We are a small space research group that wants to show sunlight steering a spacecraft in low Earth orbit.
For this we need a solar sail CubeSat of the 3U size, launched from a standard dispenser.

1. Quantity: one craft a year.
2. Stowed size, by the CubeSat Design Specification: 100.0 mm square over the rails and 340.5 mm long. Rails are at least 8.5 mm wide, in hard anodised aluminium. Side parts reach at most 6.5 mm beyond the rails. Rail ends stand at least 6.5 mm beyond the end faces, and nothing reaches past them.
3. Mass: at most 6 kg.
4. Sail: 32 m2, held taut, fully out within 3 minutes of the command. We must be able to run it out and stow it again for ground tests.
5. Steering: turn the craft 90 degrees, from face-on to edge-on to the sun, within 2 minutes with the sail out.
6. Power: 7 W averaged over an orbit with the sail out, and 18 Wh stored.
7. Contact: radio at 437 MHz, and pictures that prove every corner of the sail is out.
8. Safety: electrically dead in the dispenser through two independent interrupts, with a third for handling on the ground.
9. Environment: 30 g in any direction at launch, then vacuum. Mechanisms work from -20 to +60 °C.
10. Cost: 200,000 euros for shop work and bought parts, without testing.
11. Maker: a precision workshop with milling, turning, sheet, wire and gear work, welding, printing, moulding and casting partners, plating, and circuit board assembly. Catalogue space and industrial components can be bought.

The designer's answer:

**What the brief comes down to**

1. **Four metres out of a 100 mm body.** A square of 32 m2 has corners 4 m from its centre. Whatever carries them must stow inside the rails, come out in under 3 minutes and go back in. That rules out one-shot inflation and calls for a motor.

2. **Loads.** The sail must be taut, but its supports are slender. Two springs at each corner of 0.033 N/mm, stretched 30 mm, pull 1 N each at 22 degrees to the support. That is 2 × 0.99 × cos 22° = 1.8 N. I estimate that a support twists out at about 6 N, still to be tested.

**Stowing booms and film**

3. **One spool, four booms.** Each boom is two strips of 0.08 mm spring steel, welded along a 7 mm ridge, with flanges that curl open. Pressed flat, it is 35 mm high and 0.16 mm thick.
   - Four separate spools lose. With a quarter added for gaps, one 4 m boom on the same 50 mm hub makes a 59 mm coil. Two do not fit side by side, and a stack of four is over 140 mm high.
   - Wound together, all four fill an 82 mm coil only 35 mm high.

4. **Hub size.** The tightest bend is the 18 mm radius that leads a boom from its clamp onto the hub. The ridge sees 190,000 × 0.16 / (2 × 18) = 840 MPa, which full-hard spring strip bears. The laser seam, softened by its heat, will yield there: wound samples must show that it neither cracks nor bends the boom, or bonding must replace it. On a 10 mm radius it would see 1,520 MPa.

5. **301 spring steel for the strips.** A non-magnetic cobalt alloy would suit the magnetometers better, but it is a special order. The cost limit decides for 301. Its residual magnetism must be measured and calibrated out.

6. **Keeping the coil tight.** Four rockers press acetal rollers on the coil, each pushed by a flat spring. They swing 29 degrees between bare hub and full coil. A third fixed roller before each exit pair holds the boom on its line as the coil shrinks.

7. **Four film quadrants in four bays.** A quadrant of 4.6 micrometre polyester is 34 cm3 of film, and its bay holds about 200 cm3. That leaves room for tapes, folds and air. The bays are cut into one 6061 block, which also carries the upper half of the craft.

**Turning the spool**

8. **Torque.** The taut sail asks 4 × 1.8 N × 25 mm = 0.18 N m at the bare hub. Friction comes on top, and so does pressing the booms flat on the way in. A 20 mm gearmotor gives 0.064 N m at 620 rpm. Through a 2:1 spur pair and a 40:1 worm at an estimated 0.34 efficiency, that makes 0.064 × 80 × 0.34 = 1.7 N m. I rate the spindle at 1.4.

9. **Worm, not spur gears alone.** Its lead angle of 4.6 degrees locks the coil without a brake. Whether it creeps under launch vibration is still to be tested.

10. **Bearings and leads.** The spindle runs in two 10 × 19 × 5 mm bearings, one in each plate. The upper collar stands 0.3 mm clear of its bearing, so tightening the plates cannot load the balls. The spindle is hollow: a standing 5 mm tube in its 5.6 mm bore carries the leads from the base to the boards.

**Sunlight, and panels in the sail's way**

11. **Opening panels with cells on both faces.** Cells fixed to the body would number 28. At 1 W each, a quarter facing the sun on average and 65 % of the orbit lit, they give 4.6 W. They would also cover the bays. Four hinged panels bring the count to 52, or 8.5 W before shading.

12. **Hinges.** Two torsion springs still give about 8 N mm at 167 degrees, against an estimated 4.5 from the flat cable. The stop takes a knock of 0.75 N m at 6.0 mm above the pin, so 125 N. The 1.96 mm pin then sees about 1,000 MPa if the knuckles give it no restraint, so it is 420 steel hardened to 48 HRC.

13. **Release.** One line ties all four panels, and a 3.5 ohm wire burns it at about 1 A. Two eyes in a fairlead bear the line's pull, so the hot coil bears none.

**Steering, contact and supply**

14. **Momentum wheel.** With the sail out, booms and film make about 2.7 kg m2. A bought 0.05 N m s wheel turns that at 0.0185 rad/s, so 90 degrees takes 85 s plus 10 s of spinning up. Torque rods of 1 A m2 alone, in a field of 40 microtesla, would need about 11 minutes. Three rods stay, to unload the wheel.

15. **Antenna.** A quarter wave at 437 MHz is longer than the body is wide. A steel tape whose tip lies 164 mm from its hinge is strung like a bow between the feet, and a sprung arm swings it out when its line is burnt.

16. **Cameras.** Two 185 degree cameras sit on opposite panel tips. Each sees two boom ends.

17. **Battery and interrupts.** Eight 700 mAh cells in parallel give 5.6 Ah × 3.7 V = 20.7 Wh. Three bus switches stand in series, held open by two plunger switches in the feet and by a pull-out pin.

**Making one craft**

- No tooling pays at one a year.
- Milled 6061: base, plates, bay body, rails, decks, top frame. Rails and base are hard anodised, since they slide in the dispenser.
- Milled 7075: knuckles and rocker arms. The spindle is turned, then milled.
- Laser-cut: truss walls, clamps, springs of strip, film and foil. Boom strips are cut, rolled and seam welded.
- Turned: acetal rollers, stainless pivots and posts. Worm wheel and spur gears are hobbed.
- Printed in PA12: the battery holder, whose deep square pockets a cutter would round.
- Bought: gearmotor, wheel, rods, gyros, cameras, cells, bearings, connectors.

**Assembly and service**

1. Fit switches, burn boards and fairlead to the base.
2. Build worm, spindle and motor on the lower plate, and screw it to the base.
3. Clamp the boom roots while nothing stands round the hub.
4. Add rollers, posts and rockers, then the upper plate. Wind the booms in.
5. Fit the bay body, draw the leads through, and add the bottom panel with the antenna.
6. Build the avionics upward. Of the leads to the interface board, plug the battery's in last. The top panel leaves the pin and a service socket in reach. Draw its wires up through its port, solder them to its pads and bond them down.
7. Add rails, blankets and solar panels.
8. Run the booms out, hook on the sail, wind in, fold the film and tie the panels shut.

**Check against the brief**

- Quantity: met; nothing needs a production tool.
- Rails and length: met, 100 mm and 340.5 mm. Rail width: 10 mm, but missed where the rails are broken, for 51.5 mm at the boom exits. All rail screws are countersunk flush, since 7 mm slots for their heads would leave only 3 mm of the face. The booms pass through the gap, so the dispenser's operator must accept that.
- Side parts: shut panels reach 6.2 mm beyond the rails, so as drawn they meet the limit by only 0.3 mm. A circuit board may bow by 0.75 %, or 2.4 mm over 322 mm, so the tied panels must be measured, and flatter boards chosen if they stand out: the ribs under them can't be lowered by even 0.5 mm before the cells touch the deployer's plates.
- End clearance: met for the end faces, 7.0 mm at the bottom and 6.5 mm at the top. Missed by fittings: the top screw heads leave 5.3 mm, the wires over the top panel about 1.5 mm, the shut panels' sun sensors and the antenna's guard 1.5 mm, and the antenna's mount 1 mm. These too need the operator's consent.
- Nothing past the rail ends: met with the safety pin pulled. The wires over the top panel run straight to their pads, bonded down, and rise to about 339 mm. Loose loops would rise to about 343 mm and could hang out past a rail.
- Mass: met, 5.0 kg estimated.
- Sail: missed. The square between the boom tips is 32.8 m2, but gaps along the booms and round the body leave 4 × ½ × 3.865² = 29.9 m2 of film. Booms and film must grow by 140 mm, which gives 4 × ½ × 4.005² = 32.1 m2. The coil's space, now 96 % used with its allowance for gaps, is then full, so a trial winding must show that the booms still go in, and go clear of the rocker posts on the way; running out takes about 156 s and the turn just under 110 s. Whether the film stands taut is to be tested.
- Time out: met, 19.3 turns at 7.7 rpm is 150 s. The motor also turns inward, but the torque that presses the booms flat must be worked out against the rated 1.4 N m.
- Turn: 95 s by calculation, if the wheel starts near rest, but just under 110 s with the longer booms. That is too near the 120 s allowed to call it met until booms and film are weighed and their inertia is worked out from that. How fast the booms stop swinging afterwards is to be tested.
- Power: missed. The cells give 8.5 W by calculation, shading to be tested, but two 1 A chargers pass at most 2 × 4.2 × 0.65 = 5.5 W and must grow to 2 A each. Face-on to the sun, the cells give only (24 × sin 13° + 2) × 0.65 = 4.8 W, so the mean over the steering plan must be worked out too. Storage: met, 20.7 Wh.
- Radio: to be tested. Pictures: met by the fields of view; the farthest boom tip lies 80 degrees off a lens's axis, which sees to 92.5.
- Interrupts: met, three in series.
- 30 g, vacuum and temperature: to be tested. Rollers have 0.5 mm of end play, and the longest grows 0.17 mm over 40 K.
- Cost: not costed; shop hours and bought parts must be priced before release. One motor for four booms, 301 strip and catalogue units serve it.

Hazards still open: the motor can push harder than the booms bear, and only its Hall count and a current limit stop it, with no end switch or clutch. It needs an end switch, and a current limit worked out from the 6 N a boom bears. One burn wire frees all four panels, without a spare; a second must be put on their line. The hinge springs suit weightlessness, so the panels need support in ground tests.

**Open points: the model below doesn't have these yet**

- Longer booms and film: they hold up its release until the trial winding succeeds.
- The 2 A chargers, the end switch and the second burn wire.

design.py (build123d, millimetres) builds the pieces and their assembly, and ends with product, the parts list, where each made piece names the folder of its shop programs. Its other words: bodies: what moves as one, the first standing still; joins: how the copies of a body hold; joints: a tree, each at 0 in the pose drawn; stops: copies that meet at the end of a range; couples: gears, screws, belts and cables; springs: their two ends; cables: drawn only; order: each copy with the way it comes from, and how far; show: about six seconds of the product at work; slings: cloth or cord fast to two bodies; yearly: how many are made in a year; spec: the ratings, loads, sizes and flows of such a product; drives: what moves each axis; tools: tool points with their payload. Part 1 of 4:

FILE: design.py
"""LightSail: a 3U CubeSat with four sprung solar panels and a 29.9 m2 sail on four coilable booms."""

from functools import cache
from math import acos, asin, atan2, cos, degrees, hypot, pi, radians, sin, tan
from typing import NamedTuple

from build123d import *


# ---------------------------------------------------------------- envelope
RAIL = 50  # rail faces from the axis, CubeSat Design Specification
HEIGHT = 340.5
FOOT = 8.5  # square rail ends, CubeSat Design Specification
RAIL_ROUND = 1
LIP_IN, LIP_OUT, LIP = 36, 40, 54.3  # the ribs on which a shut panel lies; its cells end 6.2 beyond the rails, where 6.5 is allowed
CORE = 46.5  # half width of all that the rails enclose
PCB = 1.6
STACK = 38  # screw square of base, end panels and board stack
STACK_AT = [(x, y) for x in (-STACK, STACK) for y in (-STACK, STACK)]

# ---------------------------------------------------------------- base
BASE_Z, BASE_RAIL_Z, BASE_TOP = 7, 52, 54
BASE_WALL = 47
CAVITY_X, CAVITY_Y, CAVITY_BOSS, CAVITY_ROUND = 44.5, 41.5, 33.5, 5.2
WINDOW_W, WINDOW_H, WINDOW_Z, WINDOW_ROUND = 61, 26, 30.5, 8
LUG_FACE, LUG_X, LUG_Z, LUG_ROUND = 44.5, 3, 27, 3.2  # the shelf in the window that carries a burn board
BURN_L, BURN_W, BURN_X, BURN_Z = 31, 13, -12.5, 34
BURN_HOLES = [(-12.5, 2), (-4.5, -3.5), (0.5, 2)]
BURN_WIRE_X, BURN_WIRE_SPAN, BURN_WIRE_RISE, BURN_WIRE_D = 11.5, 7, 1.2, 0.16
BURN_COIL_D, BURN_COIL_L = 1.8, 4  # twelve turns, 3.5 ohm with the legs
GUARD_X0, GUARD_X1, GUARD_Z0, GUARD_Z1, GUARD_T = -35.5, 5, 1.5, 16.5, 1
LINE_X, LINE_SCREW_Z = BURN_X + BURN_WIRE_X, 48.5  # a hold-down line runs straight up through each burn wire's coil
GUARD_SCREWS, GUARD_TIE = [(-31, 13), (1.5, 13)], (LINE_X, 5.5)
FAIRLEAD_T, FAIRLEAD_EYE_D, FAIRLEAD_EYE_RISE, FAIRLEAD_EYE_Z = 3, 1, 1.3, (25.5, 42.5)
FAIRLEAD_X, FAIRLEAD_JAW, FAIRLEAD_TOP = (LINE_X - 3, 2, 14), 4, 52  # tip of its jaws, and both edges of its back
FAIRLEAD_SCREWS, FAIRLEAD_CLAMP = [(x, LINE_SCREW_Z) for x in (5, 11)], (9, 38)
END_HALF, END_NOTCH, END_ROUND = 45, 41.2, 2
END_Z, END_GAP = BASE_Z + 2.5, 0.3  # the bottom end panel's seat: the feet stand 6.5 beyond its screw heads, CubeSat Design Specification
SWITCH_D, SWITCH_L, SWITCH_SINK, PLUNGER_D, SWITCH_WAY_D = 4, 12, 1, 2, 3
SWITCH_AT = [(side * (RAIL - FOOT / 2), RAIL - FOOT / 2) for side in (-1, 1)]  # in the two rear feet
SWITCH_REBATE = (42.5, 27)  # inner corner of the step that leads a switch's wires into the base
BURN_LEAD_AT, SWITCH_LEAD_AT = (8, -35.5), (40, 28)  # where these leads come down to the bottom end panel
END_PADS = [(x, -43.2) for x in (-14, -9, -19, -31)]  # where the top end panel's wires are soldered

# ---------------------------------------------------------------- antenna
ANTENNA_AT = (-30, -29.5, 4.3)  # on the hinge's axis, at the face of the arm that carries the tape
ANTENNA_LONG, ANTENNA_W, ANTENNA_T = 164, 3.6, 0.15  # a quarter wave at 437 MHz, from the hinge to the tip
ANTENNA_ROOT, ANTENNA_BOW, ANTENNA_R = 4.6, 27, 34  # where the tape and its bow begin, from the hinge, and the bow's radius
ANTENNA_SCREWS, ANTENNA_EYE_D, ANTENNA_EYE_BACK = (6.5, 10.2), 1.2, 2
SWING_L, SWING_T, SWING_R, SWING_HEEL = 16, 4, 2.2, 3.2  # the arm; swung out, its heel lies on the mount's back wall
SWING_PAD, SWING_LEDGE_X, SWING_STOP_X, SWING_NOTCH_X, SWING_NOTCH = 2, 4, 12.5, 14, 0.6
SWING_PIN_D, SWING_PIN_L, SWING_PLAY, SWING_GRIP, SMALL_ROUND = 2.5, 16, 0.05, 0.04, 1.1
KICK_WIRE, KICK_R, KICK_PITCH, KICK_TURNS, KICK_LEGS, KICK_X = 0.6, 1.8, 0.65, 10.5, (6.5, 9), -11.35
KICK_PRELOAD = 120
MOUNT_X, MOUNT_Y, MOUNT_Z = (-14.3, -4.8), (-5.7, 20), (-3.3, END_Z - PCB - ANTENNA_AT[2])  # its body, from the hinge
MOUNT_WALL, MOUNT_GAP, MOUNT_EAR_X, MOUNT_RELIEF, MOUNT_BLOCK = 2.5, 0.2, 10.5, 0.8, (-6.8, 8)
MOUNT_SCREWS, MOUNT_EYES, MOUNT_EYE_D = [(-41, -18.5), (-41, -12.5)], (4.5, 8), 1.8
FEED_AT, FEED_PLUG_AT, COAX_RISE = (-29, -42.5), (-24, -26), 1.6
# ---------------------------------------------------------------- deployer
PLATE_EDGE, PLATE_PAD = 51.5, 53.5
LOWER_T, UPPER_T = 4.5, 5.5
LOWER_TOP, UPPER_Z = BASE_TOP + LOWER_T, 98
UPPER_TOP = UPPER_Z + UPPER_T
PLATE_SIDE = [(-33, -PLATE_EDGE), (24.5, -PLATE_EDGE), (24.5, -PLATE_PAD), (39, -PLATE_PAD), (39, -46)]
TIP_POCKET = (-33, -39)  # the upper plate is cut back to here for a stowed boom's tab and rings
MILL_ROUND = 1.6  # inside corners of the small milled pieces
SEAT_BOSS_D, SEAT_BOSS_H, SEAT_CLEAR_D = 24, 2, 16.5
SPINDLE_BEARING = (10, 19, 5)  # 6800
WORM_BEARING = (4, 9, 4)  # 684
LEAD_IN, RING_GRIP = 0.3, 0.01  # a bearing's seat is bored so much under its outer ring
RING_SLIP, AXLE_LEAD_IN = 0.02, 0.5  # the upper plate slides onto spindle, axles and rockers without a press
BEARING_FLOAT = 0.3  # a shaft's second collar stands clear of its bearing, whose ring is set with retaining compound where it comes to lie
LOWER_BEARING_Z, UPPER_BEARING_Z = LOWER_TOP - SPINDLE_BEARING[2], UPPER_Z - 0.5
HUB_R, COIL_R, FLANGE_R, FLANGE_Z = 25, 41, 41.5, 59.5
FLANGE_T, FLANGE_BORE, FLANGE_RELIEF_R, FLANGE_SCREW_R = 2, 12.6, 31, 11  # the coil lies on a land outside the relief
HUB_FLAT, HUB_CLOCK, COLLAR_D = 22.3, 5, 12.5  # root seats, and where they stand with the booms out
HUB_BLEND = 18  # leads a boom from its seat onto the hub without a kink
SPINDLE_Z, STUB_D, STUB_FLAT, SPINDLE_BORE = 36, 9.6, 4.4, 5.6
LINER_D, LINER_WALL, LINER_Z = 5, 0.2, 35  # a standing tube keeps the harness off the turning spindle
BUSH_L, BUSH_RIM_D, BUSH_RIM_T, GLUE_GAP = 8, 15, 0.6, 0.1
LIGHTEN_D, LIGHTEN_R = 12, 15
ROOT_W, ROOT_T, ROOT_SCREW_Z = 10, 2, (8, 27)
BOOM_Z, BOOM_H, RIDGE, STRIP = 62, 35, 7, 0.08  # four booms with a quarter for gaps fill the coil
BOOM_ARC = 80  # of each flange, degrees
BOOM_HEADING, BOOM_OFFSET = 190, 40.7  # the front boom's line, tangent to the full coil
BOOM_TRAVEL, BOOM_SPARE = 4000, 11  # wound in, a tip ends inside the rails' faces and 1 short of the dispenser's guide
BOOM_FLARE = [(0, 0), (40, 18), (90, 42), (150, 66), (220, BOOM_ARC)]  # distance beyond the rollers, flange arc
EXIT_ALONG, ROLLER_D, ROLLER_BORE, ROLLER_PLAY, AXLE_D = 37.5, 6, 2.1, 0.05, 2
GUIDE_ALONG = 28.5  # a third roller, before the nip, holds the boom on its line as the coil shrinks
LOWER_AXLE_BOSS_D, UPPER_AXLE_BOSS_D = 5, 6.6  # round the outer roller's axle; a shut panel's magnetometer faces the lower one
AXLE_BORE = 2.03  # an ISO 2338 pin is set in it with retaining compound
EXIT_AXLE_L, ROCKER_AXLE_L = 45, 30
END_PLAY, ARM_PLAY = 0.25, 0.2  # at each end of an acetal roller, which grows when warm, and of a rocker
PIVOT_Y, PIVOT_D, PIVOT_COLLAR_D, PIVOT_SHANK = -50, 2.5, 5, 5
ARM_Z, ARM_T, ARM_W, ARM_NOSE, ARM_TAIL, TAIL_ANGLE = BOOM_Z + 0.6, 2.5, 4, 32, 20.5, 207
ARM_GAP = ARM_Z - LOWER_TOP
ARM_SPAN = UPPER_Z - ARM_GAP - ARM_Z - 2 * ARM_T  # between the two arms of a rocker
TAIL_D, TAIL_COLLAR_D, TAIL_COLLAR_H = 5, 6.5, 3
POST_X0, POST_X1, POST_Y0, POST_Y1, TIE_X, FLEXURE_SCREW_X = 26.5, 37.5, -53, -46, 29.7, 34.5
TIE_AT, TIE_SINK = (TIE_X, (POST_Y0 + POST_Y1) / 2), 4
POST_H, POST_CHAMFER = (UPPER_Z - LOWER_TOP) / 2, 0.4
POST_DOWELS, DOWEL_L, DOWEL_BORE = [(3.2, -1.4), (5.8, 1.4)], 8, 2.05  # from the tie screw
FLEXURE_W, FLEXURE_T, FLEXURE_L, FLEXURE_BEND_R, FLEXURE_BEND_X, FLEXURE_SCREW_Z = 17, 0.4, 48, 2, 25.5, 5
FLEXURE_PRELOAD = 5  # degrees that it is bent further than it sits
CLAMP_T = 2
TAB_X, TAB_W, TAB_T, TAB_NOTCH = 17.5, 9, 2, 13  # the bay body's lugs on the upper plate
SIGHTS, SIGHT_DEPTH, SIGHT_Y = [(0, 20), (-30.5, 10)], 3, -45  # middle and width of the windows in the upper plate's edge

# ---------------------------------------------------------------- drive
PRESSURE = 20
WORM_M, WHEEL_TEETH, WORM_D, WORM_L, WORM_BACKLASH = 0.8, 40, 10, 18, 0.12
WORM_ANGLE = degrees(asin(WORM_M / WORM_D))  # under 5 degrees: it holds the coil
WORM_LEAD = pi * WORM_M / cos(radians(WORM_ANGLE))
WORM_Y, WORM_Z = -(WORM_D + WHEEL_TEETH * WORM_LEAD / pi) / 2, 40
WORM_NECK_D, WORM_COLLAR_D, WORM_END = 7.5, 5.4, -30
WHEEL_W, WHEEL_HUB_D, WHEEL_SCREW_Z = 8, 17, 11.5
SPUR_M, GEAR_TEETH, PINION_TEETH, SPUR_W, SPUR_BACKLASH = 0.5, 48, 24, 4, 0.05
SPUR_X, SPUR_HUB_D, SPUR_HUB_L, SHAFT_D, SHAFT_FLAT = -21, 10, 5, 4, 1.5
MOTOR_Z = WORM_Z - SPUR_M * (GEAR_TEETH + PINION_TEETH) / 2
MOTOR_D, MOTOR_L, GEARHEAD_L, MOTOR_PILOT_D, MOTOR_PCD = 20, 52, 22, 8, 15
CHEEK_X, CHEEK_T, CHEEK_W, CHEEK_SCREW_Y, CHEEK_CLEAR_D = 14, 6, 15, 4.5, 7

# ---------------------------------------------------------------- sail
SAIL_Z, FILM = 99.5, 0.0046
SAIL_HOLLOW, SAIL_FACETS = 8, 8  # each edge is cut a little hollow, so that it stays taut
HEM_W, RIP_STOP_W, RIP_STOP_PITCH, SAIL_TAPE_T = 12, 6, 300, 0.025  # tapes along the edges, and a grid of them that joins the widths and stops a tear
TIP_T, TIP_L, TIP_HOLE_D, TIP_WEB = 0.8, 6.5, 3.5, 1.5
PULL_ANGLE = 22  # between a boom and the springs that hold the sail
PULL_WIRE, PULL_COIL_D, PULL_COIL_L, PULL_LOOP_R = 0.35, 5, 14, 3  # forty turns, 0.033 N/mm
PULL_STRETCH = 30  # 1 N a spring, 1.8 N a boom: slack if the boom is 32 short, at the 6 N that twist it out if 73 long
RING_D, RING_WIRE, RING_T, LINK_PLAY = 9, 1.2, 1.8, 0.3
APEX_R, APEX_Z = 165, 56
CORNER_NOSE, CORNER_L, CORNER_W, CORNER_T = 7, 36, 36, 0.25
EYELET_HOLE, EYELET_RIM, EYELET_DOME, EYELET_PUNCH = 5, 9.5, 0.8, 5.4

# ---------------------------------------------------------------- sail bays and rails
BAY_FLOOR, BAY_CEILING, BAY_TOP = 105, 219.5, 221
BAY_HALF, BAY_BACK, BAY_FLAT, BAY_ROUND = 35, 11, 8, 6
BAY_SHOULDER = BAY_BACK + BAY_HALF - BAY_FLAT  # where the 45 degree walls turn outward
BAY_BORE, BAY_VENT_D, BAY_VENT_Y = 12, 3, -23.5
BETWEEN = LIP_IN - 0.2  # half width of what lies between two rails
RAIL_SCREW_Y, RAIL_SCREW_Z = 44, (115.5, 158.5, 201.5)
RAIL_TOP, FOOT_Z, LIP_TOP = 334, 333.5, 328.5
LOFT_SCREW_X = 44.5  # the rails' screws into the upper deck

# ---------------------------------------------------------------- avionics
DECK_T, DECK_TOP, LOFT_Z = 5, BAY_TOP + 5, 302
LOFT_TOP = LOFT_Z + DECK_T
DECK_SCREW, WALL_SCREW_X = 41.5, 24
DECK_WINDOWS = [(-12.5, 8, 38, 13), (-25, -31, 26, 18), (32.5, 0, 14, 60)]  # middle and size
LOFT_WINDOWS = [(-9, 0, 54, 36), (0, 32, 56, 14), (-26, -28, 18, 10), (33, 9, 14, 26)]
DUCT_END, DUCT_W = (16, -32), 8  # the harness channel under the wheel
ROD_NOTCH = (-12.5, 21, -22.5)  # left, right and back of the opening for the upright rod and the harness
WALL_T, WALL_Z0, WALL_Z1, WALL_BAR, WALL_BRACE = 2.5, 220, 319.5, 5, 2.5
WALL_BAYS_Z = (228, 264, 300)
BLANKET_W, BLANKET_Z0, BLANKET_Z1, BLANKET_T, TAPE_T, TAPE_W = 70, 225, 316, 1, 0.1, 13.5
WHEEL_SIZE, WHEEL_AT = (65, 38, 75), (-12.5, -2)
WHEEL_FEET = [(x, y) for x in (-27, 27) for y in (-14, 14)]
ROTOR_D, ROTOR_W = 56, 18
ROD_L, ROD_D, ROD_END, ROD_END_W, ROD_RISE = 90, 22, 8, 12, 11.5
ROD_X_Y, ROD_Y_X, ROD_Z_Z = 32, 32.5, 271.2
BATTERY_CELL = (30, 6, 41.5)
HOLDER_AT, HOLDER_WALL, HOLDER_RIB, HOLDER_FLOOR, HOLDER_H, HOLDER_SINK = (-12.5, 31.75), 1, 4.4, 5.5, 49, 4
PAD_T, PAD_FITTED = 3, 2.2  # a foam pad presses each stack of four cells, and gives as they swell
POCKET_L, POCKET_W, HOLDER_W = 30.6, 4 * BATTERY_CELL[1] + PAD_FITTED, 29.2  # the wheel's case and the rear wall back its closed sides
HOLDER_L = 2 * (POCKET_L + HOLDER_WALL) + HOLDER_RIB
POCKET_X, HOLDER_SCREW_Y = (POCKET_L + HOLDER_RIB) / 2, 9
BATTERY_AT = [(x, (i - 1.5) * BATTERY_CELL[1] + PAD_FITTED / 2) for x in (-POCKET_X, POCKET_X) for i in range(4)]
BATTERY_TABS, BATTERY_TAB, TAB_SLOT = 19, (2, 0.15, 5), (3.4, 1)  # the tabs stand through plated slots, and are soldered from above
GYRO_SIZE, GYRO_EAR_T, GYRO_PITCH = (22, 14, 6), 1.5, 17
GYRO_BLOCK, GYRO_BLOCK_AT, GYRO_SIDE_Z = (14, 22, 34), (31, -19), 21
GYRO_BLOCK_SCREWS = [(-3.5, -7), (-3.5, 1)]
BOARD_HALF, BOARD_ROUND, SPACER_D, SPACER_L = 42, 3, 5, (4, 6, 10)
INTERFACE_Z = LOFT_TOP + SPACER_L[0]
MAIN_Z = INTERFACE_Z + PCB + SPACER_L[1]
LID_Z = MAIN_Z + PCB + SPACER_L[2]
BOARD_PORT, BOARD_PORT_D = (17.5, -27), 4
BOARD_WINDOWS = [(5.5, -42, 35, 38), (42, 9.5, 20, 27), (-30, 11, 9, 7), (-24, 34.5, 7, 6)]  # leads and their plugs come up through these
RADIO_L, RADIO_W, RADIO_AT, RADIO_RISE = 50, 36, (-4, 4), 4
RADIO_HOLES = [(x, y) for x in (-21.5, 21.5) for y in (-14.5, 14.5)]
LID_HALF, LID_T, LID_WALL, LID_SKIRT, LID_WINDOW = 45.3, 1.5, 1.5, 9.5, (84, 64)
SOCKET_SIZE, RADIO_FEED_AT = (34, 5, 2), (15, -14)
STACK_PLUG, STACK_PLUG_AT, RADIO_PLUG, RADIO_PLUG_AT = (26, 5), (0, 27), (13, 5), (-4, 14)
WAY_PITCH, LEAD_SOCKET, LEAD_PLUG, PLUG_PROUD = 1.25, (3.25, 4.05, 4.25), (1.25, 5.7, 3), 2.5  # JST GH; each is wider by a pitch a way
PORT_X, PORT_D = 38.5, 4  # the top end panel's free strip, which is open with the panels shut
JACK_AT, WIRE_PORT, SERVICE_AT = (PORT_X, -2), (PORT_X, 8), (PORT_X, 21)
JACK_SIZE, SERVICE_SIZE = (6, 8, 11), (5, 10, 12.5)
SAFETY_D, SAFETY_L, SAFETY_HEAD, SAFETY_NECK = 2.5, 12, (6, 10), (2, 2, 4)  # the neck that the jack's spring drops into: diameter, and its ends from the tip

# ---------------------------------------------------------------- solar panels
HINGE_Z, PIN_D, PIN_L, PIN_PLAY = 326, 2, 80, 0.04
PIN_RISE = 2  # of the hinge pin over the panel's face
HINGE_Y = LIP - PIN_RISE
OPEN = 167  # degrees from shut
LEAN = 180 - OPEN
PANEL_W, PANEL_L, PANEL_TAIL, PANEL_NOTCH = 78, 322, 5.5, (37, 8)
SHOULDER = ((PIN_RISE + PCB) * cos(radians(LEAN)) - (HINGE_Y - RAIL)) / sin(radians(LEAN))  # it stops on the rail
KNUCKLE_X, KNUCKLE_SIZE, KNUCKLE_ROUND = 24.25, (10.5, 9, 7), 1.5
KNUCKLE_SCREWS = [(-2.8, -2.6), (2.8, 2.6)]
SLEEVE_D, SLEEVE_PLAY = 3.6, 0.1
SLEEVE_X0 = KNUCKLE_X + KNUCKLE_SIZE[0] / 2
MANDREL_D, MANDREL_L = 2.6, 2 * (KNUCKLE_X - SLEEVE_PLAY) - KNUCKLE_SIZE[0]  # it centres the springs on the pin
SPRING_WIRE, SPRING_R, SPRING_PITCH, SPRING_TURNS, SPRING_LEGS, SPRING_X = 0.5, 1.75, 0.55, 13, (9.8, 10), (-8.2, 1)
SPRING_PRELOAD = 60  # degrees that the open panel keeps it wound up
CELL_L, CELL_W, CELL_T, CELL_CROP = 69, 39, 0.3, 7  # with its adhesive and cover glass
CONTACT_W, CONTACT_Z = 1.5, 0.2  # the front contact lies bare along the cropped edge, the back contact under the other
CELL_S = [18.5 + pair * 83.5 + row * 40 for pair in range(3) for row in range(2)]  # lower edges, from the hinge
END_CELL_Y = (-39.5, 0.5)
BUS_X, BUS_TAB, BUS_W, BUS_T, BUS_LAP = 22.5, (8, 3), 0.8, 0.05, 1.2
BUS_STEP_Y, BUS_SLOPE, BUS_BEND_R = 0.2, 30, 0.1  # where a front bus steps down beyond its cell
PLUG_SIZE, PLUG_S = (36, 6, 3.5), 8.5
RIBBON_W, RIBBON_T, RIBBON_RISE, SOCKET_GRIP = 31, 0.15, 1, 3
FLEX_T = 0.06  # a hinge ribbon between its stiffened ends: one layer of 18 micron rolled copper in polyimide
SOCKET_GAP = 0.13  # between the contacts that grip a flat cable
CAMERA_SIZE, CAMERA_SCREWS = (70, 45, 6.5), [(x, s) for x in (-31.5, 31.5) for s in (280, 318)]
LENS_AT, LENS_BARREL, LENS_HEAD = (0, 297), (13, 11), (20, 5)  # shut, the lens passes through the base's window
COVER_SCREW_AT, COVER_SCREW_D = (3, 316.5), 4.5
CUBE_D, CUBE_H, CUBE_AT, CAMERA_CUBE_AT = 10, 4.5, (27, 297), (-15, 302)
SUN_X, SUN_L, SUN_W, SUN_T, SUN_SCREW_X, SUN_SCREW_Z = 19, 26, 9.5, 1, 9.5, 3.2
SUN_CHIP, SUN_CHIP_AT, SUN_APERTURE = (5, 5, 1.5), (0, -1), (1, 0.2)
BRACKET_L, BRACKET_S, BRACKET_T, BRACKET_WALL, BRACKET_SCREW_X, BRACKET_SCREW_S = 24, 11, 2, 4, 9, 314.5
TIP_PLUG_SIZE, TIP_PLUG_AT = (9, 4.5, 2.5), [(19, 268.5), (-14, 272.5)]
STRAP_W, STRAP_TAPE, STRAP_TAPE_S = 4.5, (11, 33), 294.5
TIE_HOLE_D, TIE_HOLE, KNOT_D = 1.2, (-8, 282.5), 2.8  # for the tie that holds the panel shut; its knot lies sunk
MAGNETOMETER_SIZE, MAGNETOMETER_AT = (9, 9, 1.2), (-30.5, 271.5)
DIODE_SIZE, DIODE_AT = (2.6, 1.6, 1.1), [(-28, 12.5), (28, 12.5)]
CONVERTER_SIZE, CONVERTER_AT = (3, 3, 1.1), (-5.5, 271)  # shut, it lies beside the lower plate's pivot boss

# ---------------------------------------------------------------- screws and holes
PITCH = {1.6: 0.35, 2: 0.4, 2.5: 0.45, 3: 0.5}
CLEAR = {1.6: 1.8, 2: 2.2, 2.5: 2.7, 3: 3.4}
SUNK = 0.05  # a countersunk head lies so far under the face
UP, DOWN, EAST, WEST, NORTH, SOUTH = (0, 0, 1), (0, 0, -1), (1, 0, 0), (-1, 0, 0), (0, 1, 0), (0, -1, 0)
ON_FLOOR = (Align.CENTER, Align.CENTER, Align.MIN)
HANGING = (Align.CENTER, Align.CENTER, Align.MAX)
FACES = [Rot(0, 0, 90 * k) for k in range(4)]  # front, right, back, left


def polar(radius, angle):
    return Vector(radius * cos(radians(angle)), radius * sin(radians(angle)))


def turned(k, point):
    """A point or direction of the front face, on face k."""
    return Vector(point).rotate(Axis.Z, 90 * k)


def heading(point, along):
    """The place of a screw or drill that goes in at point."""
    return Location(Plane(point, z_dir=-Vector(along)))


class Holes(NamedTuple):
    """Like holes. kind: drill, ream, tap (depth of thread), sink (countersunk) or bore (counterbored)."""

    kind: str
    d: float
    depth: float
    along: tuple
    at: list
    blind: bool = False
    head: tuple = (0, 0)  # diameter and depth of a countersink, lead-in or counterbore

    @property
    def places(self):
        return [heading(point, self.along) for point in self.at]

    @property
    def drill(self):
        return self.d - PITCH[self.d] if self.kind == "tap" else self.d

    @property
    def drilled(self):
        return self.depth + (3 * PITCH[self.d] if self.kind == "tap" and self.blind else 0)

    def on_face(self, k):
        return self._replace(along=tuple(round(v, 6) for v in turned(k, self.along)), at=[turned(k, p) for p in self.at])


def tapped(size, depth, along, at, blind=True):
    return Holes("tap", size, depth, along, at, blind)


def clearance(size, depth, along, at):
    return Holes("drill", CLEAR[size], depth, along, at)


def countersunk(size, depth, along, at):
    mouth = 2.24 * size + 2 * SUNK  # ISO 10642
    return Holes("sink", CLEAR[size], depth, along, at, head=(mouth, (mouth - CLEAR[size]) / 2))


def chamfered(holes, size):
    return holes._replace(head=(holes.d + 2 * size, size))


def level(points, z):
    return [(x, y, z) for x, y, *_ in points]


def four(point, z):
    return level([turned(k, point) for k in range(4)], z)


def cut(*groups):
    """Cuts these holes in the part that is being built."""
    for holes in groups:
        with Locations(*holes.places):
            Cylinder(holes.d / 2, holes.depth, align=HANGING, mode=Mode.SUBTRACT)
            if holes.kind != "bore" and holes.head[1]:
                Cone(holes.d / 2, holes.head[0] / 2, holes.head[1], align=HANGING, mode=Mode.SUBTRACT)
            if holes.kind == "bore":
                Cylinder(holes.head[0] / 2, holes.head[1], align=HANGING, mode=Mode.SUBTRACT)
            if holes.blind:
                Cylinder(holes.drill / 2, holes.drilled, align=HANGING, mode=Mode.SUBTRACT)
                with Locations((0, 0, -holes.drilled)):
                    Cone(0, holes.drill / 2, 0.3 * holes.drill, align=HANGING, mode=Mode.SUBTRACT)


def slab(x0, x1, y0, y1, z0, z1, mode=Mode.ADD):
    with Locations(((x0 + x1) / 2, (y0 + y1) / 2, (z0 + z1) / 2)):
        Box(abs(x1 - x0), abs(y1 - y0), abs(z1 - z0), mode=mode)


def inside_corners(sketch):
    face = sketch.face()
    around = lambda v: sum(face.is_inside(Vector(v) + polar(0.1, 7 + 22.5 * i)) for i in range(16))
    return [v for v in sketch.vertices() if around(v) > 9]


def seat(d, depth, mouth):
    """A bearing seat with its lead-in, from the place of its mouth."""
    with Locations(mouth):
        Cylinder(d / 2, depth, align=HANGING, mode=Mode.SUBTRACT)
        Cone(d / 2, d / 2 + LEAD_IN, LEAD_IN, align=HANGING, mode=Mode.SUBTRACT)


def revolved(profile, bore=0):
    """The half section of a turned piece along Z from its outline, (radius, z) with z rising."""
    with BuildSketch(Plane.XZ) as half:
        Polygon((bore / 2, profile[0][1]), *profile, (bore / 2, profile[-1][1]), align=None)
    return half.sketch


def steps(*lands, lead=LEAD_IN):
    """The outline of a stepped shaft from (diameter, from, to), with a lead-in at both ends."""
    points = [(d / 2, z) for d, *ends in lands for z in ends]
    (r0, z0), (r1, z1) = points[0], points[-1]
    return [(r0 - lead, z0), (r0, z0 + lead), *points[1:-1], (r1, z1 - lead), (r1 - lead, z1)]


def band(points, thickness, radius, plane):
    """The section of a bent strip round its middle line."""
    with BuildSketch(plane) as section:
        with BuildLine() as middle:
            FilletPolyline(*points, radius=radius)
            offset(middle.line, thickness / 2, kind=Kind.ARC)
        make_face()
        for end, before in ((points[0], points[1]), (points[-1], points[-2])):
            way = Vector(end) - Vector(before)
            with Locations(Location(end, degrees(atan2(way.Y, way.X)))):
                Rectangle(thickness, 1.2 * thickness, align=(Align.MIN, Align.CENTER), mode=Mode.SUBTRACT)
    return section.sketch


# ================================================================ base
def burn_screw_points(y):
    return [(BURN_X + x, y, BURN_Z + z) for x, z in BURN_HOLES]


BURN_TAPS = tapped(2, LUG_FACE - CAVITY_Y, NORTH, burn_screw_points(-LUG_FACE), blind=False)
GUARD_TAPS = tapped(2, BASE_WALL - CAVITY_Y + 1.5, NORTH, [(x, -BASE_WALL, z) for x, z in GUARD_SCREWS], blind=False)
LINE_TAP = tapped(2, BASE_WALL - CAVITY_Y, NORTH, [(LINE_X, -BASE_WALL, LINE_SCREW_Z)], blind=False)
FAIRLEAD_TAPS = LINE_TAP._replace(at=[(x, -BASE_WALL, z) for x, z in FAIRLEAD_SCREWS]).on_face(2)
BASE_HOLES = [
    tapped(2.5, 7, DOWN, level(STACK_AT, BASE_TOP)),
    tapped(2.5, 6, UP, level(STACK_AT, END_Z)),
    Holes("bore", SWITCH_WAY_D, BASE_TOP / 2, UP, level(SWITCH_AT, 0), head=(SWITCH_D + GLUE_GAP, SWITCH_SINK + SWITCH_L)),
    Holes("drill", SWITCH_WAY_D, BASE_TOP / 2, DOWN, level(SWITCH_AT, BASE_RAIL_Z)),
    BURN_TAPS,
    BURN_TAPS.on_face(2),
    GUARD_TAPS,
    LINE_TAP,
    FAIRLEAD_TAPS,
]


def end_outline(gap=0):
    """An end panel between the four feet, or with a gap its seat."""
    half, notch = END_HALF + gap, END_NOTCH + gap
    with BuildSketch() as outline:
        RectangleRounded(2 * half, 2 * notch, END_ROUND + gap)
        RectangleRounded(2 * notch, 2 * half, END_ROUND + gap)
        if not gap:
            fillet(outline.vertices().filter_by(lambda v: abs(abs(v.X) - abs(v.Y)) < 0.1), 0.6)
    return outline.sketch


@cache
def make_base():
    with BuildSketch() as opening:
        with Locations((0, WINDOW_Z)):
            Rectangle(WINDOW_W, WINDOW_H)
        with Locations((LUG_X, LUG_Z)):
            Rectangle(WINDOW_W, WINDOW_H, align=(Align.MAX, Align.MIN), mode=Mode.SUBTRACT)
        fillet(opening.vertices(), LUG_ROUND)
    with BuildPart() as base:
        slab(-BASE_WALL, BASE_WALL, -BASE_WALL, BASE_WALL, BASE_Z, BASE_TOP)
        with Locations(*FACES):
            slab(LIP_IN, RAIL, LIP_IN, RAIL, BASE_Z, BASE_RAIL_Z)
            slab(RAIL - FOOT, RAIL, RAIL - FOOT, RAIL, 0, BASE_Z)
            slab(LIP_IN, LIP_OUT, RAIL, LIP, BASE_Z, BASE_RAIL_Z)
            slab(RAIL, LIP, LIP_IN, LIP_OUT, BASE_Z, BASE_RAIL_Z)
        fillet(base.edges().filter_by(Axis.Z).filter_by(lambda e: min(abs(e.center().X), abs(e.center().Y)) > RAIL - 0.1), RAIL_ROUND)
        with BuildSketch() as cavity:
            Rectangle(2 * CAVITY_X, 2 * CAVITY_BOSS)
            Rectangle(2 * CAVITY_BOSS, 2 * CAVITY_Y)
            fillet(cavity.vertices().filter_by(lambda v: max(abs(v.X), abs(v.Y)) > CAVITY_BOSS + 1), CAVITY_ROUND)
            fillet(inside_corners(cavity.sketch), 2)
        extrude(amount=BASE_TOP, mode=Mode.SUBTRACT)
        extrude(end_outline(END_GAP), END_Z, mode=Mode.SUBTRACT)
        with BuildSketch(Plane.XY.offset(BASE_RAIL_Z)):
            with Locations(SWITCH_REBATE):
                RectangleRounded(RAIL, RAIL, LUG_ROUND, align=(Align.MIN, Align.MIN))
            mirror(about=Plane.YZ)
        extrude(amount=BASE_TOP - BASE_RAIL_Z, mode=Mode.SUBTRACT)
        for k, face in enumerate(FACES):
            wall = Plane(face * Plane.XZ.offset(BASE_WALL).location)
            with BuildSketch(wall):
                with Locations((0, WINDOW_Z)):
                    RectangleRounded(WINDOW_W, WINDOW_H, WINDOW_ROUND)
            extrude(amount=-(BASE_WALL - (CAVITY_BOSS if k % 2 else LUG_FACE)), mode=Mode.SUBTRACT)
            if k % 2 == 0:
                with BuildSketch(wall):
                    with Locations((0, WINDOW_Z)):
                        RectangleRounded(WINDOW_W, WINDOW_H, WINDOW_ROUND)
                    add(opening.sketch, mode=Mode.INTERSECT)
                extrude(amount=-(BASE_WALL - CAVITY_BOSS), mode=Mode.SUBTRACT)
        cut(*BASE_HOLES)
    return base.part


@cache
def make_antenna_guard():
    with BuildPart() as guard:
        with BuildSketch():
            with Locations(((GUARD_X0 + GUARD_X1) / 2, (GUARD_Z0 + GUARD_Z1) / 2)):
                RectangleRounded(GUARD_X1 - GUARD_X0, GUARD_Z1 - GUARD_Z0, 1)
            with Locations(*GUARD_SCREWS, GUARD_TIE):
                Circle(CLEAR[2] / 2, mode=Mode.SUBTRACT)
        extrude(amount=GUARD_T)
    return guard.part


FAIRLEAD_EYES = [
    chamfered(Holes("sink", FAIRLEAD_EYE_D, FAIRLEAD_JAW, way, [(LINE_X, z - way[1] * FAIRLEAD_JAW / 2, FAIRLEAD_EYE_RISE)]), LEAD_IN)
    for z, way in zip(FAIRLEAD_EYE_Z, (NORTH, SOUTH))
]
FAIRLEAD_SINKS = countersunk(2, FAIRLEAD_T, DOWN, level(FAIRLEAD_SCREWS, FAIRLEAD_T))
FAIRLEAD_TAP = tapped(2, FAIRLEAD_T, DOWN, level([FAIRLEAD_CLAMP], FAIRLEAD_T), blind=False)


@cache
def make_fairlead():
    """Its two eyes lie in line with the rear burn wire's coil and bear the pull of the panels' line, so that the coil bears none."""
    tip, inner, outer = FAIRLEAD_X
    foot = FAIRLEAD_EYE_Z[0] - FAIRLEAD_JAW / 2
    with BuildPart() as fairlead:
        with BuildSketch() as outline:
            with Locations((inner, foot)):
                Rectangle(outer - inner, FAIRLEAD_TOP - foot, align=(Align.MIN, Align.MIN))
            with Locations(*[(tip, z) for z in FAIRLEAD_EYE_Z]):
                Rectangle(outer - tip, FAIRLEAD_JAW, align=(Align.MIN, Align.CENTER))
            fillet(inside_corners(outline.sketch), MILL_ROUND)
        extrude(amount=FAIRLEAD_T)
        cut(FAIRLEAD_SINKS, FAIRLEAD_TAP, *FAIRLEAD_EYES)
    return fairlead.part


# ================================================================ antenna
MOUNT_CHEEK_X = MOUNT_GAP + MOUNT_WALL
MOUNT_TAPS = tapped(2, MOUNT_Z[1] - MOUNT_Z[0], UP, [(x - ANTENNA_AT[0], y - ANTENNA_AT[1], MOUNT_Z[0]) for x, y in MOUNT_SCREWS], blind=False)
MOUNT_CROSS_HOLES = [
    Holes("ream", SWING_PIN_D - SWING_GRIP, MOUNT_CHEEK_X - MOUNT_X[0], EAST, [(MOUNT_X[0], 0, 0)]),
    Holes("drill", FAIRLEAD_EYE_D, MOUNT_BLOCK[0] - MOUNT_X[0], EAST, [(MOUNT_X[0], SWING_NOTCH_X, 0)]),
    Holes("drill", MOUNT_EYE_D, MOUNT_WALL, NORTH, [(x, MOUNT_Y[0], 0) for x in MOUNT_EYES]),
]


@cache
def make_antenna_mount():
    """An insulating fork. Its roof stops the stowed arm and bears the spring; the feed and the line pass the eyes in its back wall."""
    (left, right), (back, front), (low, high) = MOUNT_X, MOUNT_Y, MOUNT_Z
    corner = (Align.MIN, Align.MIN)
    with BuildPart() as mount:
        slab(left, right, back, front, low, high)
        with BuildSketch(Plane.XY.offset(low)):
            with Locations((left + MOUNT_WALL, -SWING_HEEL)):
                RectangleRounded(SWING_L, SWING_HEEL + MOUNT_BLOCK[1], SMALL_ROUND, align=corner)
            with Locations((MOUNT_BLOCK[0], 0)):
                Rectangle(SWING_L, front, align=corner)
        extrude(amount=SWING_R - low, mode=Mode.SUBTRACT)
        slab(right, MOUNT_EAR_X, back, -SWING_HEEL, low, high - MOUNT_RELIEF)
        slab(MOUNT_GAP, MOUNT_CHEEK_X, back, MOUNT_CHEEK_X, low, high - MOUNT_RELIEF)
        with Locations(Vector(MOUNT_GAP, -SWING_HEEL, low) + polar(SMALL_ROUND - 0.1, 135)):
            Cylinder(SMALL_ROUND, high - low, align=ON_FLOOR, mode=Mode.SUBTRACT)
        cut(MOUNT_TAPS, *MOUNT_CROSS_HOLES)
    return mount.part


SWING_HOLES = [
    Holes("ream", SWING_PIN_D + SWING_PLAY, SWING_T, DOWN, [(0, 0, SWING_T)]),
    tapped(1.6, SWING_T, UP, [(x, 0, 0) for x in ANTENNA_SCREWS], blind=False),
]


@cache
def make_antenna_arm():
    """X along it, Y the way that it swings. Beside it stand the spring's ledge and the stop; the line lies in the notch."""
    ledge = KICK_R + KICK_WIRE / 2
    with BuildPart() as arm:
        Cylinder(SWING_R, SWING_T, align=ON_FLOOR)
        slab(0, SWING_L, -SWING_R, SWING_R, 0, SWING_T)
        with BuildSketch():
            Polygon((0, 0), (SWING_L, 0), (SWING_L, SWING_HEEL), (0, SWING_HEEL), polar(SWING_R, 90 + degrees(acos(SWING_R / SWING_HEEL))), align=None)
        extrude(amount=SWING_T)
        with BuildSketch(Plane.XY.offset(SWING_T)) as pad:
            Polygon((SWING_LEDGE_X, ledge), (SWING_STOP_X, ledge), (SWING_STOP_X, -SWING_R), (SWING_L, -SWING_R), (SWING_L, SWING_HEEL), (SWING_LEDGE_X, SWING_HEEL), align=None)
            fillet(inside_corners(pad.sketch), SMALL_ROUND)
        extrude(amount=SWING_PAD)
        with Locations((SWING_NOTCH_X, SWING_HEEL + SMALL_ROUND - SWING_NOTCH)):
            Cylinder(SMALL_ROUND, SWING_T + SWING_PAD, align=ON_FLOOR, mode=Mode.SUBTRACT)
        cut(*SWING_HOLES)
    return arm.part


ANTENNA_RETURN = ANTENNA_LONG - ANTENNA_BOW - pi * ANTENNA_R


@cache
def make_antenna():
    """A straight tape, strung like a bow under the end panel by its line."""
    far, tip = 2 * ANTENNA_R, ANTENNA_BOW - ANTENNA_RETURN
    with BuildPart() as antenna:
        slab(0, ANTENNA_T, ANTENNA_ROOT, ANTENNA_BOW, -ANTENNA_W / 2, ANTENNA_W / 2)
        revolve(antenna.faces().sort_by(Axis.Y)[-1], Axis((ANTENNA_R + ANTENNA_T / 2, ANTENNA_BOW, 0), DOWN), 180)
        slab(far, far + ANTENNA_T, tip, ANTENNA_BOW, -ANTENNA_W / 2, ANTENNA_W / 2)
        cut(clearance(1.6, ANTENNA_T, EAST, [(0, y, 0) for y in ANTENNA_SCREWS]), Holes("drill", ANTENNA_EYE_D, ANTENNA_T, EAST, [(far, tip + ANTENNA_EYE_BACK, 0)]))
    return antenna.part


def leg_tips(radius, pitch, wind, legs):
    return [Vector(radius, -legs[0]), polar(radius, wind) + polar(legs[1], wind + 90) + Vector(0, 0, pitch * wind / 360)]


def torsion_spring(wire, radius, pitch, tips):
    with BuildPart() as spring:
        with BuildLine() as way:
            coil = Helix(pitch, tips[1].Z, radius)
            Line(tips[0], coil @ 0)
            Line(coil @ 1, tips[1])
        with BuildSketch(Plane(tips[0], z_dir=NORTH)):
            Circle(wire / 2)
        sweep(path=way.wire())
    return spring.part


KICK_LEAN = degrees(asin((SWING_R - KICK_R - KICK_WIRE / 2) / KICK_LEGS[0]))  # the fixed leg's tip bears on the mount's roof
KICK_WIND = 360 * KICK_TURNS - KICK_LEAN
KICK_TIPS = leg_tips(KICK_R, KICK_PITCH, KICK_WIND, KICK_LEGS)


@cache
def make_antenna_spring():
    return torsion_spring(KICK_WIRE, KICK_R, KICK_PITCH, KICK_TIPS)


# ================================================================ deployer
OUTWARD, ASIDE = polar(1, BOOM_HEADING), polar(1, BOOM_HEADING + 90)
EXIT = ASIDE * BOOM_OFFSET + OUTWARD * EXIT_ALONG  # the nip of the front boom's two rollers
NIP_R = ROLLER_D / 2 + ROLLER_PLAY + STRIP
GUIDE = EXIT - OUTWARD * (EXIT_ALONG - GUIDE_ALONG)  # where the boom lies on the guide roller
EXIT_ROLLERS = [EXIT - ASIDE * NIP_R, EXIT + ASIDE * NIP_R, GUIDE - ASIDE * NIP_R]
WRAP_R = HUB_R + STRIP
BOW = GUIDE - ASIDE * WRAP_R  # from the bare hub the boom springs onto its line in a bow of the hub's radius
LEAVE_ANGLE = degrees(atan2(BOW.Y, BOW.X)) + 450
PIVOT = Vector(0, PIVOT_Y)


def nose_angle(coil):
    """Direction of a rocker's nose when its roller lies on a coil of this radius."""
    reach = coil + ROLLER_D / 2
    return 90 - degrees(acos((PIVOT_Y**2 + ARM_NOSE**2 - reach**2) / (2 * -PIVOT_Y * ARM_NOSE)))


NOSE_ANGLE = LEAVE_ANGLE - 360 + degrees(acos((WRAP_R + STRIP + ROLLER_D / 2 - PIVOT.dot(polar(1, LEAVE_ANGLE))) / ARM_NOSE))  # on the boom as it leaves the hub
ROCKER_SWING = round(NOSE_ANGLE - nose_angle(COIL_R), 1)
NOSE, TAIL = polar(ARM_NOSE, NOSE_ANGLE), polar(ARM_TAIL, TAIL_ANGLE)


def plate_outline(side, axle_boss):
    with BuildSketch() as outline:
        Polygon(*[turned(k, p) for k in range(4) for p in side], align=None)
        with Locations(*four(PIVOT, 0)):
            Circle(PIVOT_D / 2 + 2)
        with Locations(*four(EXIT_ROLLERS[1], 0)):
            Circle(axle_boss / 2)
        fillet(inside_corners(outline.sketch), MILL_ROUND)
    return outline.sketch


def exit_axle_points(z):
    return [p for roller in EXIT_ROLLERS for p in four(roller, z)]


def dowel_points(z):
    return [p for x, y in POST_DOWELS for p in four((TIE_AT[0] + x, TIE_AT[1] - y), z)]


CHEEK_SCREWS = [(side * (CHEEK_X + CHEEK_T / 2), WORM_Y + y) for side in (-1, 1) for y in (-CHEEK_SCREW_Y, CHEEK_SCREW_Y)]
PLATE_SINKS = countersunk(2.5, LOWER_T, DOWN, level(STACK_AT + CHEEK_SCREWS, LOWER_T))
LOWER_HOLES = [
    PLATE_SINKS,
    tapped(2.5, LOWER_T, DOWN, four(TIE_AT, LOWER_T), blind=False),
    Holes("ream", PIVOT_D, LOWER_T, DOWN, four(PIVOT, LOWER_T)),
    Holes("ream", AXLE_BORE, LOWER_T, DOWN, exit_axle_points(LOWER_T) + dowel_points(LOWER_T)),
]


@cache
def make_lower_plate():
    with BuildPart() as plate:
        extrude(plate_outline(PLATE_SIDE, LOWER_AXLE_BOSS_D), LOWER_T)
        Cylinder(SEAT_BOSS_D / 2, SEAT_BOSS_H, align=HANGING)
        seat(SPINDLE_BEARING[1] - RING_GRIP, SPINDLE_BEARING[2], heading((0, 0, LOWER_T), DOWN))
        Cylinder(SEAT_CLEAR_D / 2, 2 * SEAT_BOSS_H, mode=Mode.SUBTRACT)
        cut(*LOWER_HOLES)
    return plate.part


TAB_TAPS = tapped(2.5, 6.5, NORTH, [(x, TAB_T - PLATE_EDGE, UPPER_T / 2) for x in (-TAB_X, TAB_X)])
UPPER_HOLES = [
    Holes("bore", CLEAR[2.5], UPPER_T, DOWN, four(TIE_AT, UPPER_T), head=(5, TIE_SINK)),
    Holes("ream", PIVOT_D, UPPER_T - SIGHT_DEPTH, UP, four(PIVOT, 0)),
    chamfered(Holes("sink", ROLLER_BORE, UPPER_T, UP, exit_axle_points(0)), AXLE_LEAD_IN),
    *[TAB_TAPS.on_face(k) for k in range(4)],
]
UPPER_SEAT = UPPER_BEARING_Z + SPINDLE_BEARING[2] - UPPER_Z


@cache
def make_upper_plate():
    with BuildPart() as plate:
        extrude(plate_outline([TIP_POCKET, *PLATE_SIDE[:-1]], UPPER_AXLE_BOSS_D), UPPER_T)
        with BuildSketch():
            with Locations(*FACES), Locations((-TAB_X, TAB_T - PLATE_EDGE), (TAB_X, TAB_T - PLATE_EDGE)):
                RectangleRounded(TAB_NOTCH, 10, MILL_ROUND, align=(Align.CENTER, Align.MAX))
        extrude(amount=UPPER_T, mode=Mode.SUBTRACT)
        with BuildSketch(Plane.XY.offset(UPPER_T)):
            for x, width in SIGHTS:
                with Locations(*FACES), Locations((x, SIGHT_Y)):
                    RectangleRounded(width, 12, MILL_ROUND, align=(Align.CENTER, Align.MAX))
        extrude(amount=-SIGHT_DEPTH, mode=Mode.SUBTRACT)
        seat(SPINDLE_BEARING[1] - RING_GRIP, UPPER_SEAT, heading((0, 0, 0), UP))
        Cylinder(SEAT_CLEAR_D / 2, UPPER_T, align=ON_FLOOR, mode=Mode.SUBTRACT)
        cut(*UPPER_HOLES)
    return plate.part


HUB_Z, HUB_TOP = FLANGE_Z + FLANGE_T, BOOM_Z + BOOM_H

SPINDLE_LANDS = [
    (STUB_D, SPINDLE_Z, LOWER_BEARING_Z + 0.5),
    (SPINDLE_BEARING[0], LOWER_BEARING_Z + 0.5, LOWER_TOP),
    (COLLAR_D, LOWER_TOP, HUB_Z),
    (2 * HUB_R, HUB_Z, HUB_TOP),
    (COLLAR_D, HUB_TOP, UPPER_BEARING_Z - BEARING_FLOAT),
    (SPINDLE_BEARING[0] - RING_SLIP, UPPER_BEARING_Z - BEARING_FLOAT, UPPER_BEARING_Z + SPINDLE_BEARING[2]),
]
SPINDLE_OUTLINE = [(r, z - SPINDLE_Z) for r, z in steps(*SPINDLE_LANDS)]
ROOT_TAPS = tapped(2, 5, WEST, [(HUB_FLAT, 0, BOOM_Z + z - SPINDLE_Z) for z in ROOT_SCREW_Z])
SPINDLE_HOLES = [
    Holes("drill", LIGHTEN_D, HUB_TOP - HUB_Z, DOWN, four(polar(LIGHTEN_R, 45), HUB_TOP - SPINDLE_Z)),
    tapped(2.5, 6, UP, four((FLANGE_SCREW_R, 0), HUB_Z - SPINDLE_Z)),
    *[ROOT_TAPS.on_face(k) for k in range(4)],
]
STUB_FLAT_L = WHEEL_SCREW_Z + 3
SEAT_ANGLE = degrees(acos(HUB_FLAT / HUB_R))
BLEND_ANGLE = degrees(acos((HUB_FLAT - HUB_BLEND) / (HUB_R - HUB_BLEND)))


@cache
def make_spindle():
    with BuildPart() as spindle:
        revolve(revolved(SPINDLE_OUTLINE, SPINDLE_BORE), Axis.Z)
        with Locations((0, 0, HUB_Z - SPINDLE_Z)):
            Cylinder(HUB_R + 1, HUB_TOP - HUB_Z, align=ON_FLOOR, mode=Mode.SUBTRACT)
        with BuildSketch(Plane.XY.offset(HUB_Z - SPINDLE_Z)):
            with BuildLine():
                for angle in range(0, 360, 90):
                    blend = CenterArc(polar(HUB_R - HUB_BLEND, angle - BLEND_ANGLE), HUB_BLEND, angle, -BLEND_ANGLE)
                    Line(polar(HUB_R, angle + SEAT_ANGLE), blend @ 0)
                    CenterArc((0, 0), HUB_R, angle - BLEND_ANGLE, BLEND_ANGLE + SEAT_ANGLE - 90)
            make_face()
            Circle(SPINDLE_BORE / 2, mode=Mode.SUBTRACT)
        extrude(amount=HUB_TOP - HUB_Z, dir=UP)
        slab(-STUB_D, STUB_D, STUB_FLAT, STUB_D, 0, STUB_FLAT_L, Mode.SUBTRACT)
        cut(*SPINDLE_HOLES)
    return spindle.part


LINER_L = UPPER_TOP + BUSH_L - LINER_Z
BUSH_R = (BAY_BORE - GLUE_GAP) / 2
BUSH_OUTLINE = [(BUSH_RIM_D / 2, -BUSH_RIM_T), (BUSH_RIM_D / 2, 0), (BUSH_R, 0), (BUSH_R, BUSH_L - LEAD_IN), (BUSH_R - LEAD_IN, BUSH_L)]


@cache
def make_harness_tube():
    with BuildPart() as liner:
        with BuildSketch():
            Circle(LINER_D / 2)
            Circle(LINER_D / 2 - LINER_WALL, mode=Mode.SUBTRACT)
        extrude(amount=LINER_L)
    return liner.part


@cache
def make_tube_bush():
    with BuildPart() as bush:
        revolve(revolved(BUSH_OUTLINE, LINER_D + GLUE_GAP), Axis.Z)
    return bush.part


FLANGE_SINKS = countersunk(2.5, FLANGE_T, UP, four((FLANGE_SCREW_R, 0), 0))


@cache
def make_coil_flange():
    with BuildPart() as flange:
        Cylinder(FLANGE_R, BOOM_Z - FLANGE_Z, align=ON_FLOOR)
        with Locations((0, 0, FLANGE_T)):
            Cylinder(FLANGE_RELIEF_R, FLANGE_T, align=ON_FLOOR, mode=Mode.SUBTRACT)
        Cylinder(FLANGE_BORE / 2, FLANGE_T, align=ON_FLOOR, mode=Mode.SUBTRACT)
        cut(FLANGE_SINKS)
    return flange.part


ROOT_SINKS = countersunk(2, ROOT_T, DOWN, [(0, z, ROOT_T) for z in ROOT_SCREW_Z])


@cache
def make_root_clamp():
    with BuildPart() as clamp:
        with BuildSketch():
            RectangleRounded(ROOT_W, BOOM_H, 1, align=(Align.CENTER, Align.MIN))
        extrude(amount=ROOT_T)
        cut(ROOT_SINKS)
    return clamp.part


EXIT_ROLLER_L, ROCKER_ROLLER_L = UPPER_Z - LOWER_TOP - 2 * END_PLAY, ARM_SPAN - 2 * END_PLAY
SLEEVE_L = LIP_IN - SLEEVE_X0 - SLEEVE_PLAY


def tube_outline(d, length):
    return steps((d, 0, length), lead=0.2)


def tube(d, bore, length):
    with BuildPart() as part:
        revolve(revolved(tube_outline(d, length), bore), Axis.Z)
    return part.part


@cache
def make_exit_roller():
    return tube(ROLLER_D, ROLLER_BORE, EXIT_ROLLER_L)


@cache
def make_rocker_roller():
    return tube(ROLLER_D, ROLLER_BORE, ROCKER_ROLLER_L)


PIVOT_OUTLINE = steps((PIVOT_D + 0.02, -PIVOT_SHANK, 0), (PIVOT_COLLAR_D, 0, ARM_GAP - ARM_PLAY), (PIVOT_D - 0.05, ARM_GAP - ARM_PLAY, ARM_GAP + ARM_T))


@cache
def make_rocker_pivot():
    with BuildPart() as pivot:
        revolve(revolved(PIVOT_OUTLINE), Axis.Z)
    return pivot.part


ARM_HOLES = [
    chamfered(Holes("ream", PIVOT_D, ARM_T, DOWN, [(0, 0, ARM_T)]), AXLE_LEAD_IN),
    Holes("ream", AXLE_BORE, ARM_T, DOWN, level([NOSE], ARM_T)),
    clearance(2, ARM_T, DOWN, level([TAIL], ARM_T)),
]


@cache
def make_rocker_arm():
    with BuildPart() as arm:
        with BuildSketch() as outline:
            for end, boss in ((NOSE, ROLLER_D - 0.6), (TAIL, TAIL_COLLAR_D)):
                with Locations(Location(end / 2, degrees(atan2(end.Y, end.X)))):
                    Rectangle(end.length, ARM_W)
                with Locations(end):
                    Circle(boss / 2)
            Circle(TAIL_COLLAR_D / 2)
            fillet(inside_corners(outline.sketch), MILL_ROUND)
        extrude(amount=ARM_T)
        cut(*ARM_HOLES)
    return arm.part


TAIL_OUTLINE = steps((TAIL_COLLAR_D, 0, TAIL_COLLAR_H), (TAIL_D, TAIL_COLLAR_H, ARM_SPAN - TAIL_COLLAR_H), (TAIL_COLLAR_D, ARM_SPAN - TAIL_COLLAR_H, ARM_SPAN))
TAIL_HOLES = [tapped(2, 5, UP, [(0, 0, 0)]), tapped(2, 5, DOWN, [(0, 0, ARM_SPAN)])]


@cache
def make_rocker_post():
    with BuildPart() as post:
        revolve(revolved(TAIL_OUTLINE), Axis.Z)
        cut(*TAIL_HOLES)
    return post.part


POST_W = POST_Y1 - POST_Y0
POST_HOLES = [
    clearance(2.5, POST_H, DOWN, [(0, 0, POST_H)]),
    tapped(2, POST_W, SOUTH, [(FLEXURE_SCREW_X - TIE_X, POST_W / 2, FLEXURE_SCREW_Z)], blind=False),
    Holes("drill", DOWEL_BORE, DOWEL_L / 2 + 1, DOWN, level(POST_DOWELS, POST_H), blind=True),
]


@cache
def make_post_half():
    with BuildPart() as post:
        slab(POST_X0 - TIE_X, POST_X1 - TIE_X, -POST_W / 2, POST_W / 2, 0, POST_H)
        chamfer(post.faces().sort_by(Axis.Y)[-1].edges().filter_by(Axis.X) + post.faces().sort_by(Axis.Y)[0].edges().filter_by(Axis.X), POST_CHAMFER)
        cut(*POST_HOLES)
    return post.part


FLEXURE_HOLES = [(FLEXURE_SCREW_X - FLEXURE_BEND_X, z) for z in (-FLEXURE_SCREW_Z, FLEXURE_SCREW_Z)]
FLEXURE_ROOT = POST_X1 - FLEXURE_BEND_X
TO_TAIL = PIVOT + TAIL - Vector(FLEXURE_BEND_X, POST_Y1 - FLEXURE_BEND_R)
FLEXURE_BEND = degrees(atan2(-TO_TAIL.Y, -TO_TAIL.X) - asin((TAIL_D / 2 - FLEXURE_BEND_R) / TO_TAIL.length))  # as it lies on the rocker's post


@cache
def make_flexure():
    fold = Axis((0, 0, -FLEXURE_BEND_R), SOUTH)
    with BuildPart() as flexure:
        slab(0, FLEXURE_ROOT, -FLEXURE_W / 2, FLEXURE_W / 2, 0, FLEXURE_T)
        revolve(flexure.faces().sort_by(Axis.X)[0], fold, FLEXURE_BEND)
        extrude(flexure.faces().sort_by(Axis.X)[0], FLEXURE_L)
        cut(clearance(2, FLEXURE_T, UP, level(FLEXURE_HOLES, 0)))
    return flexure.part


@cache
def make_flexure_clamp():
    with BuildPart() as clamp:
        with BuildSketch():
            with Locations((FLEXURE_ROOT / 2 + 0.5, 0)):
                RectangleRounded(FLEXURE_ROOT - 1, FLEXURE_W, 1)
            with Locations(*FLEXURE_HOLES):
                Circle(CLEAR[2] / 2, mode=Mode.SUBTRACT)
        extrude(amount=CLAMP_T)
    return clamp.part


# ================================================================ drive
def teeth(module, count, backlash, helix=0, phase=0):
    """The section of an involute gear, with a tooth on X at phase 0."""
    pitch = module * count / 2 / cos(radians(helix))
    pressure = atan2(tan(radians(PRESSURE)), cos(radians(helix)))
    base, root, tip = pitch * cos(pressure), pitch - 1.25 * module, pitch + module
    involute = lambda angle: tan(angle) - angle
    half = lambda r: degrees(pi / 2 / count - backlash / 2 / pitch + involute(pressure) - involute(acos(min(base / r, 1))))
    radii = [max(base, root) + (tip - max(base, root)) * (i / 4) ** 1.5 for i in range(5)]
    with BuildSketch() as section:
        with BuildLine():
            for i in range(count):
                middle = 360 * (i + phase) / count
                for side in (-1, 1):
                    Spline(*[polar(r, middle + side * half(r)) for r in radii])
                    if root < base:
                        Line(polar(root, middle + side * half(root)), polar(base, middle + side * half(base)))
                CenterArc((0, 0), tip, middle - half(tip), 2 * half(tip))
                CenterArc((0, 0), root, middle + half(root), 360 / count - 2 * half(root))
        make_face()
    return section.sketch


WHEEL_R = WHEEL_TEETH * WORM_LEAD / pi / 2
WHEEL_L = LOWER_BEARING_Z - SPINDLE_Z
WHEEL_LANDS = [(2 * (WHEEL_R + WORM_M), 0, WHEEL_W), (WHEEL_HUB_D, WHEEL_W, WHEEL_L - SEAT_BOSS_H), (COLLAR_D, WHEEL_L - SEAT_BOSS_H, WHEEL_L)]
WHEEL_TAP = tapped(3, (WHEEL_HUB_D - STUB_D) / 2 + 1, SOUTH, [(0, WHEEL_HUB_D / 2, WHEEL_SCREW_Z)], blind=False)


@cache
def make_worm_wheel():
    twist = degrees(WHEEL_W * tan(radians(WORM_ANGLE)) / WHEEL_R)
    clock = (-HUB_CLOCK - twist / 2) * WHEEL_TEETH / 360  # a tooth faces the worm at mid-height
    with BuildPart() as wheel:
        add(Solid.extrude_linear_with_rotation(teeth(WORM_M, WHEEL_TEETH, WORM_BACKLASH, WORM_ANGLE, clock).face(), (0, 0, 0), (0, 0, WHEEL_W), twist))
        for d, z0, z1 in WHEEL_LANDS[1:]:
            with Locations((0, 0, z0)):
                Cylinder(d / 2, z1 - z0, align=ON_FLOOR)
        seat(STUB_D, WHEEL_L, heading((0, 0, WHEEL_L), DOWN))
        cut(WHEEL_TAP)
    return wheel.part


WORM_TIP_D, WORM_ROOT_D = WORM_D + 2 * WORM_M, WORM_D - 2.5 * WORM_M
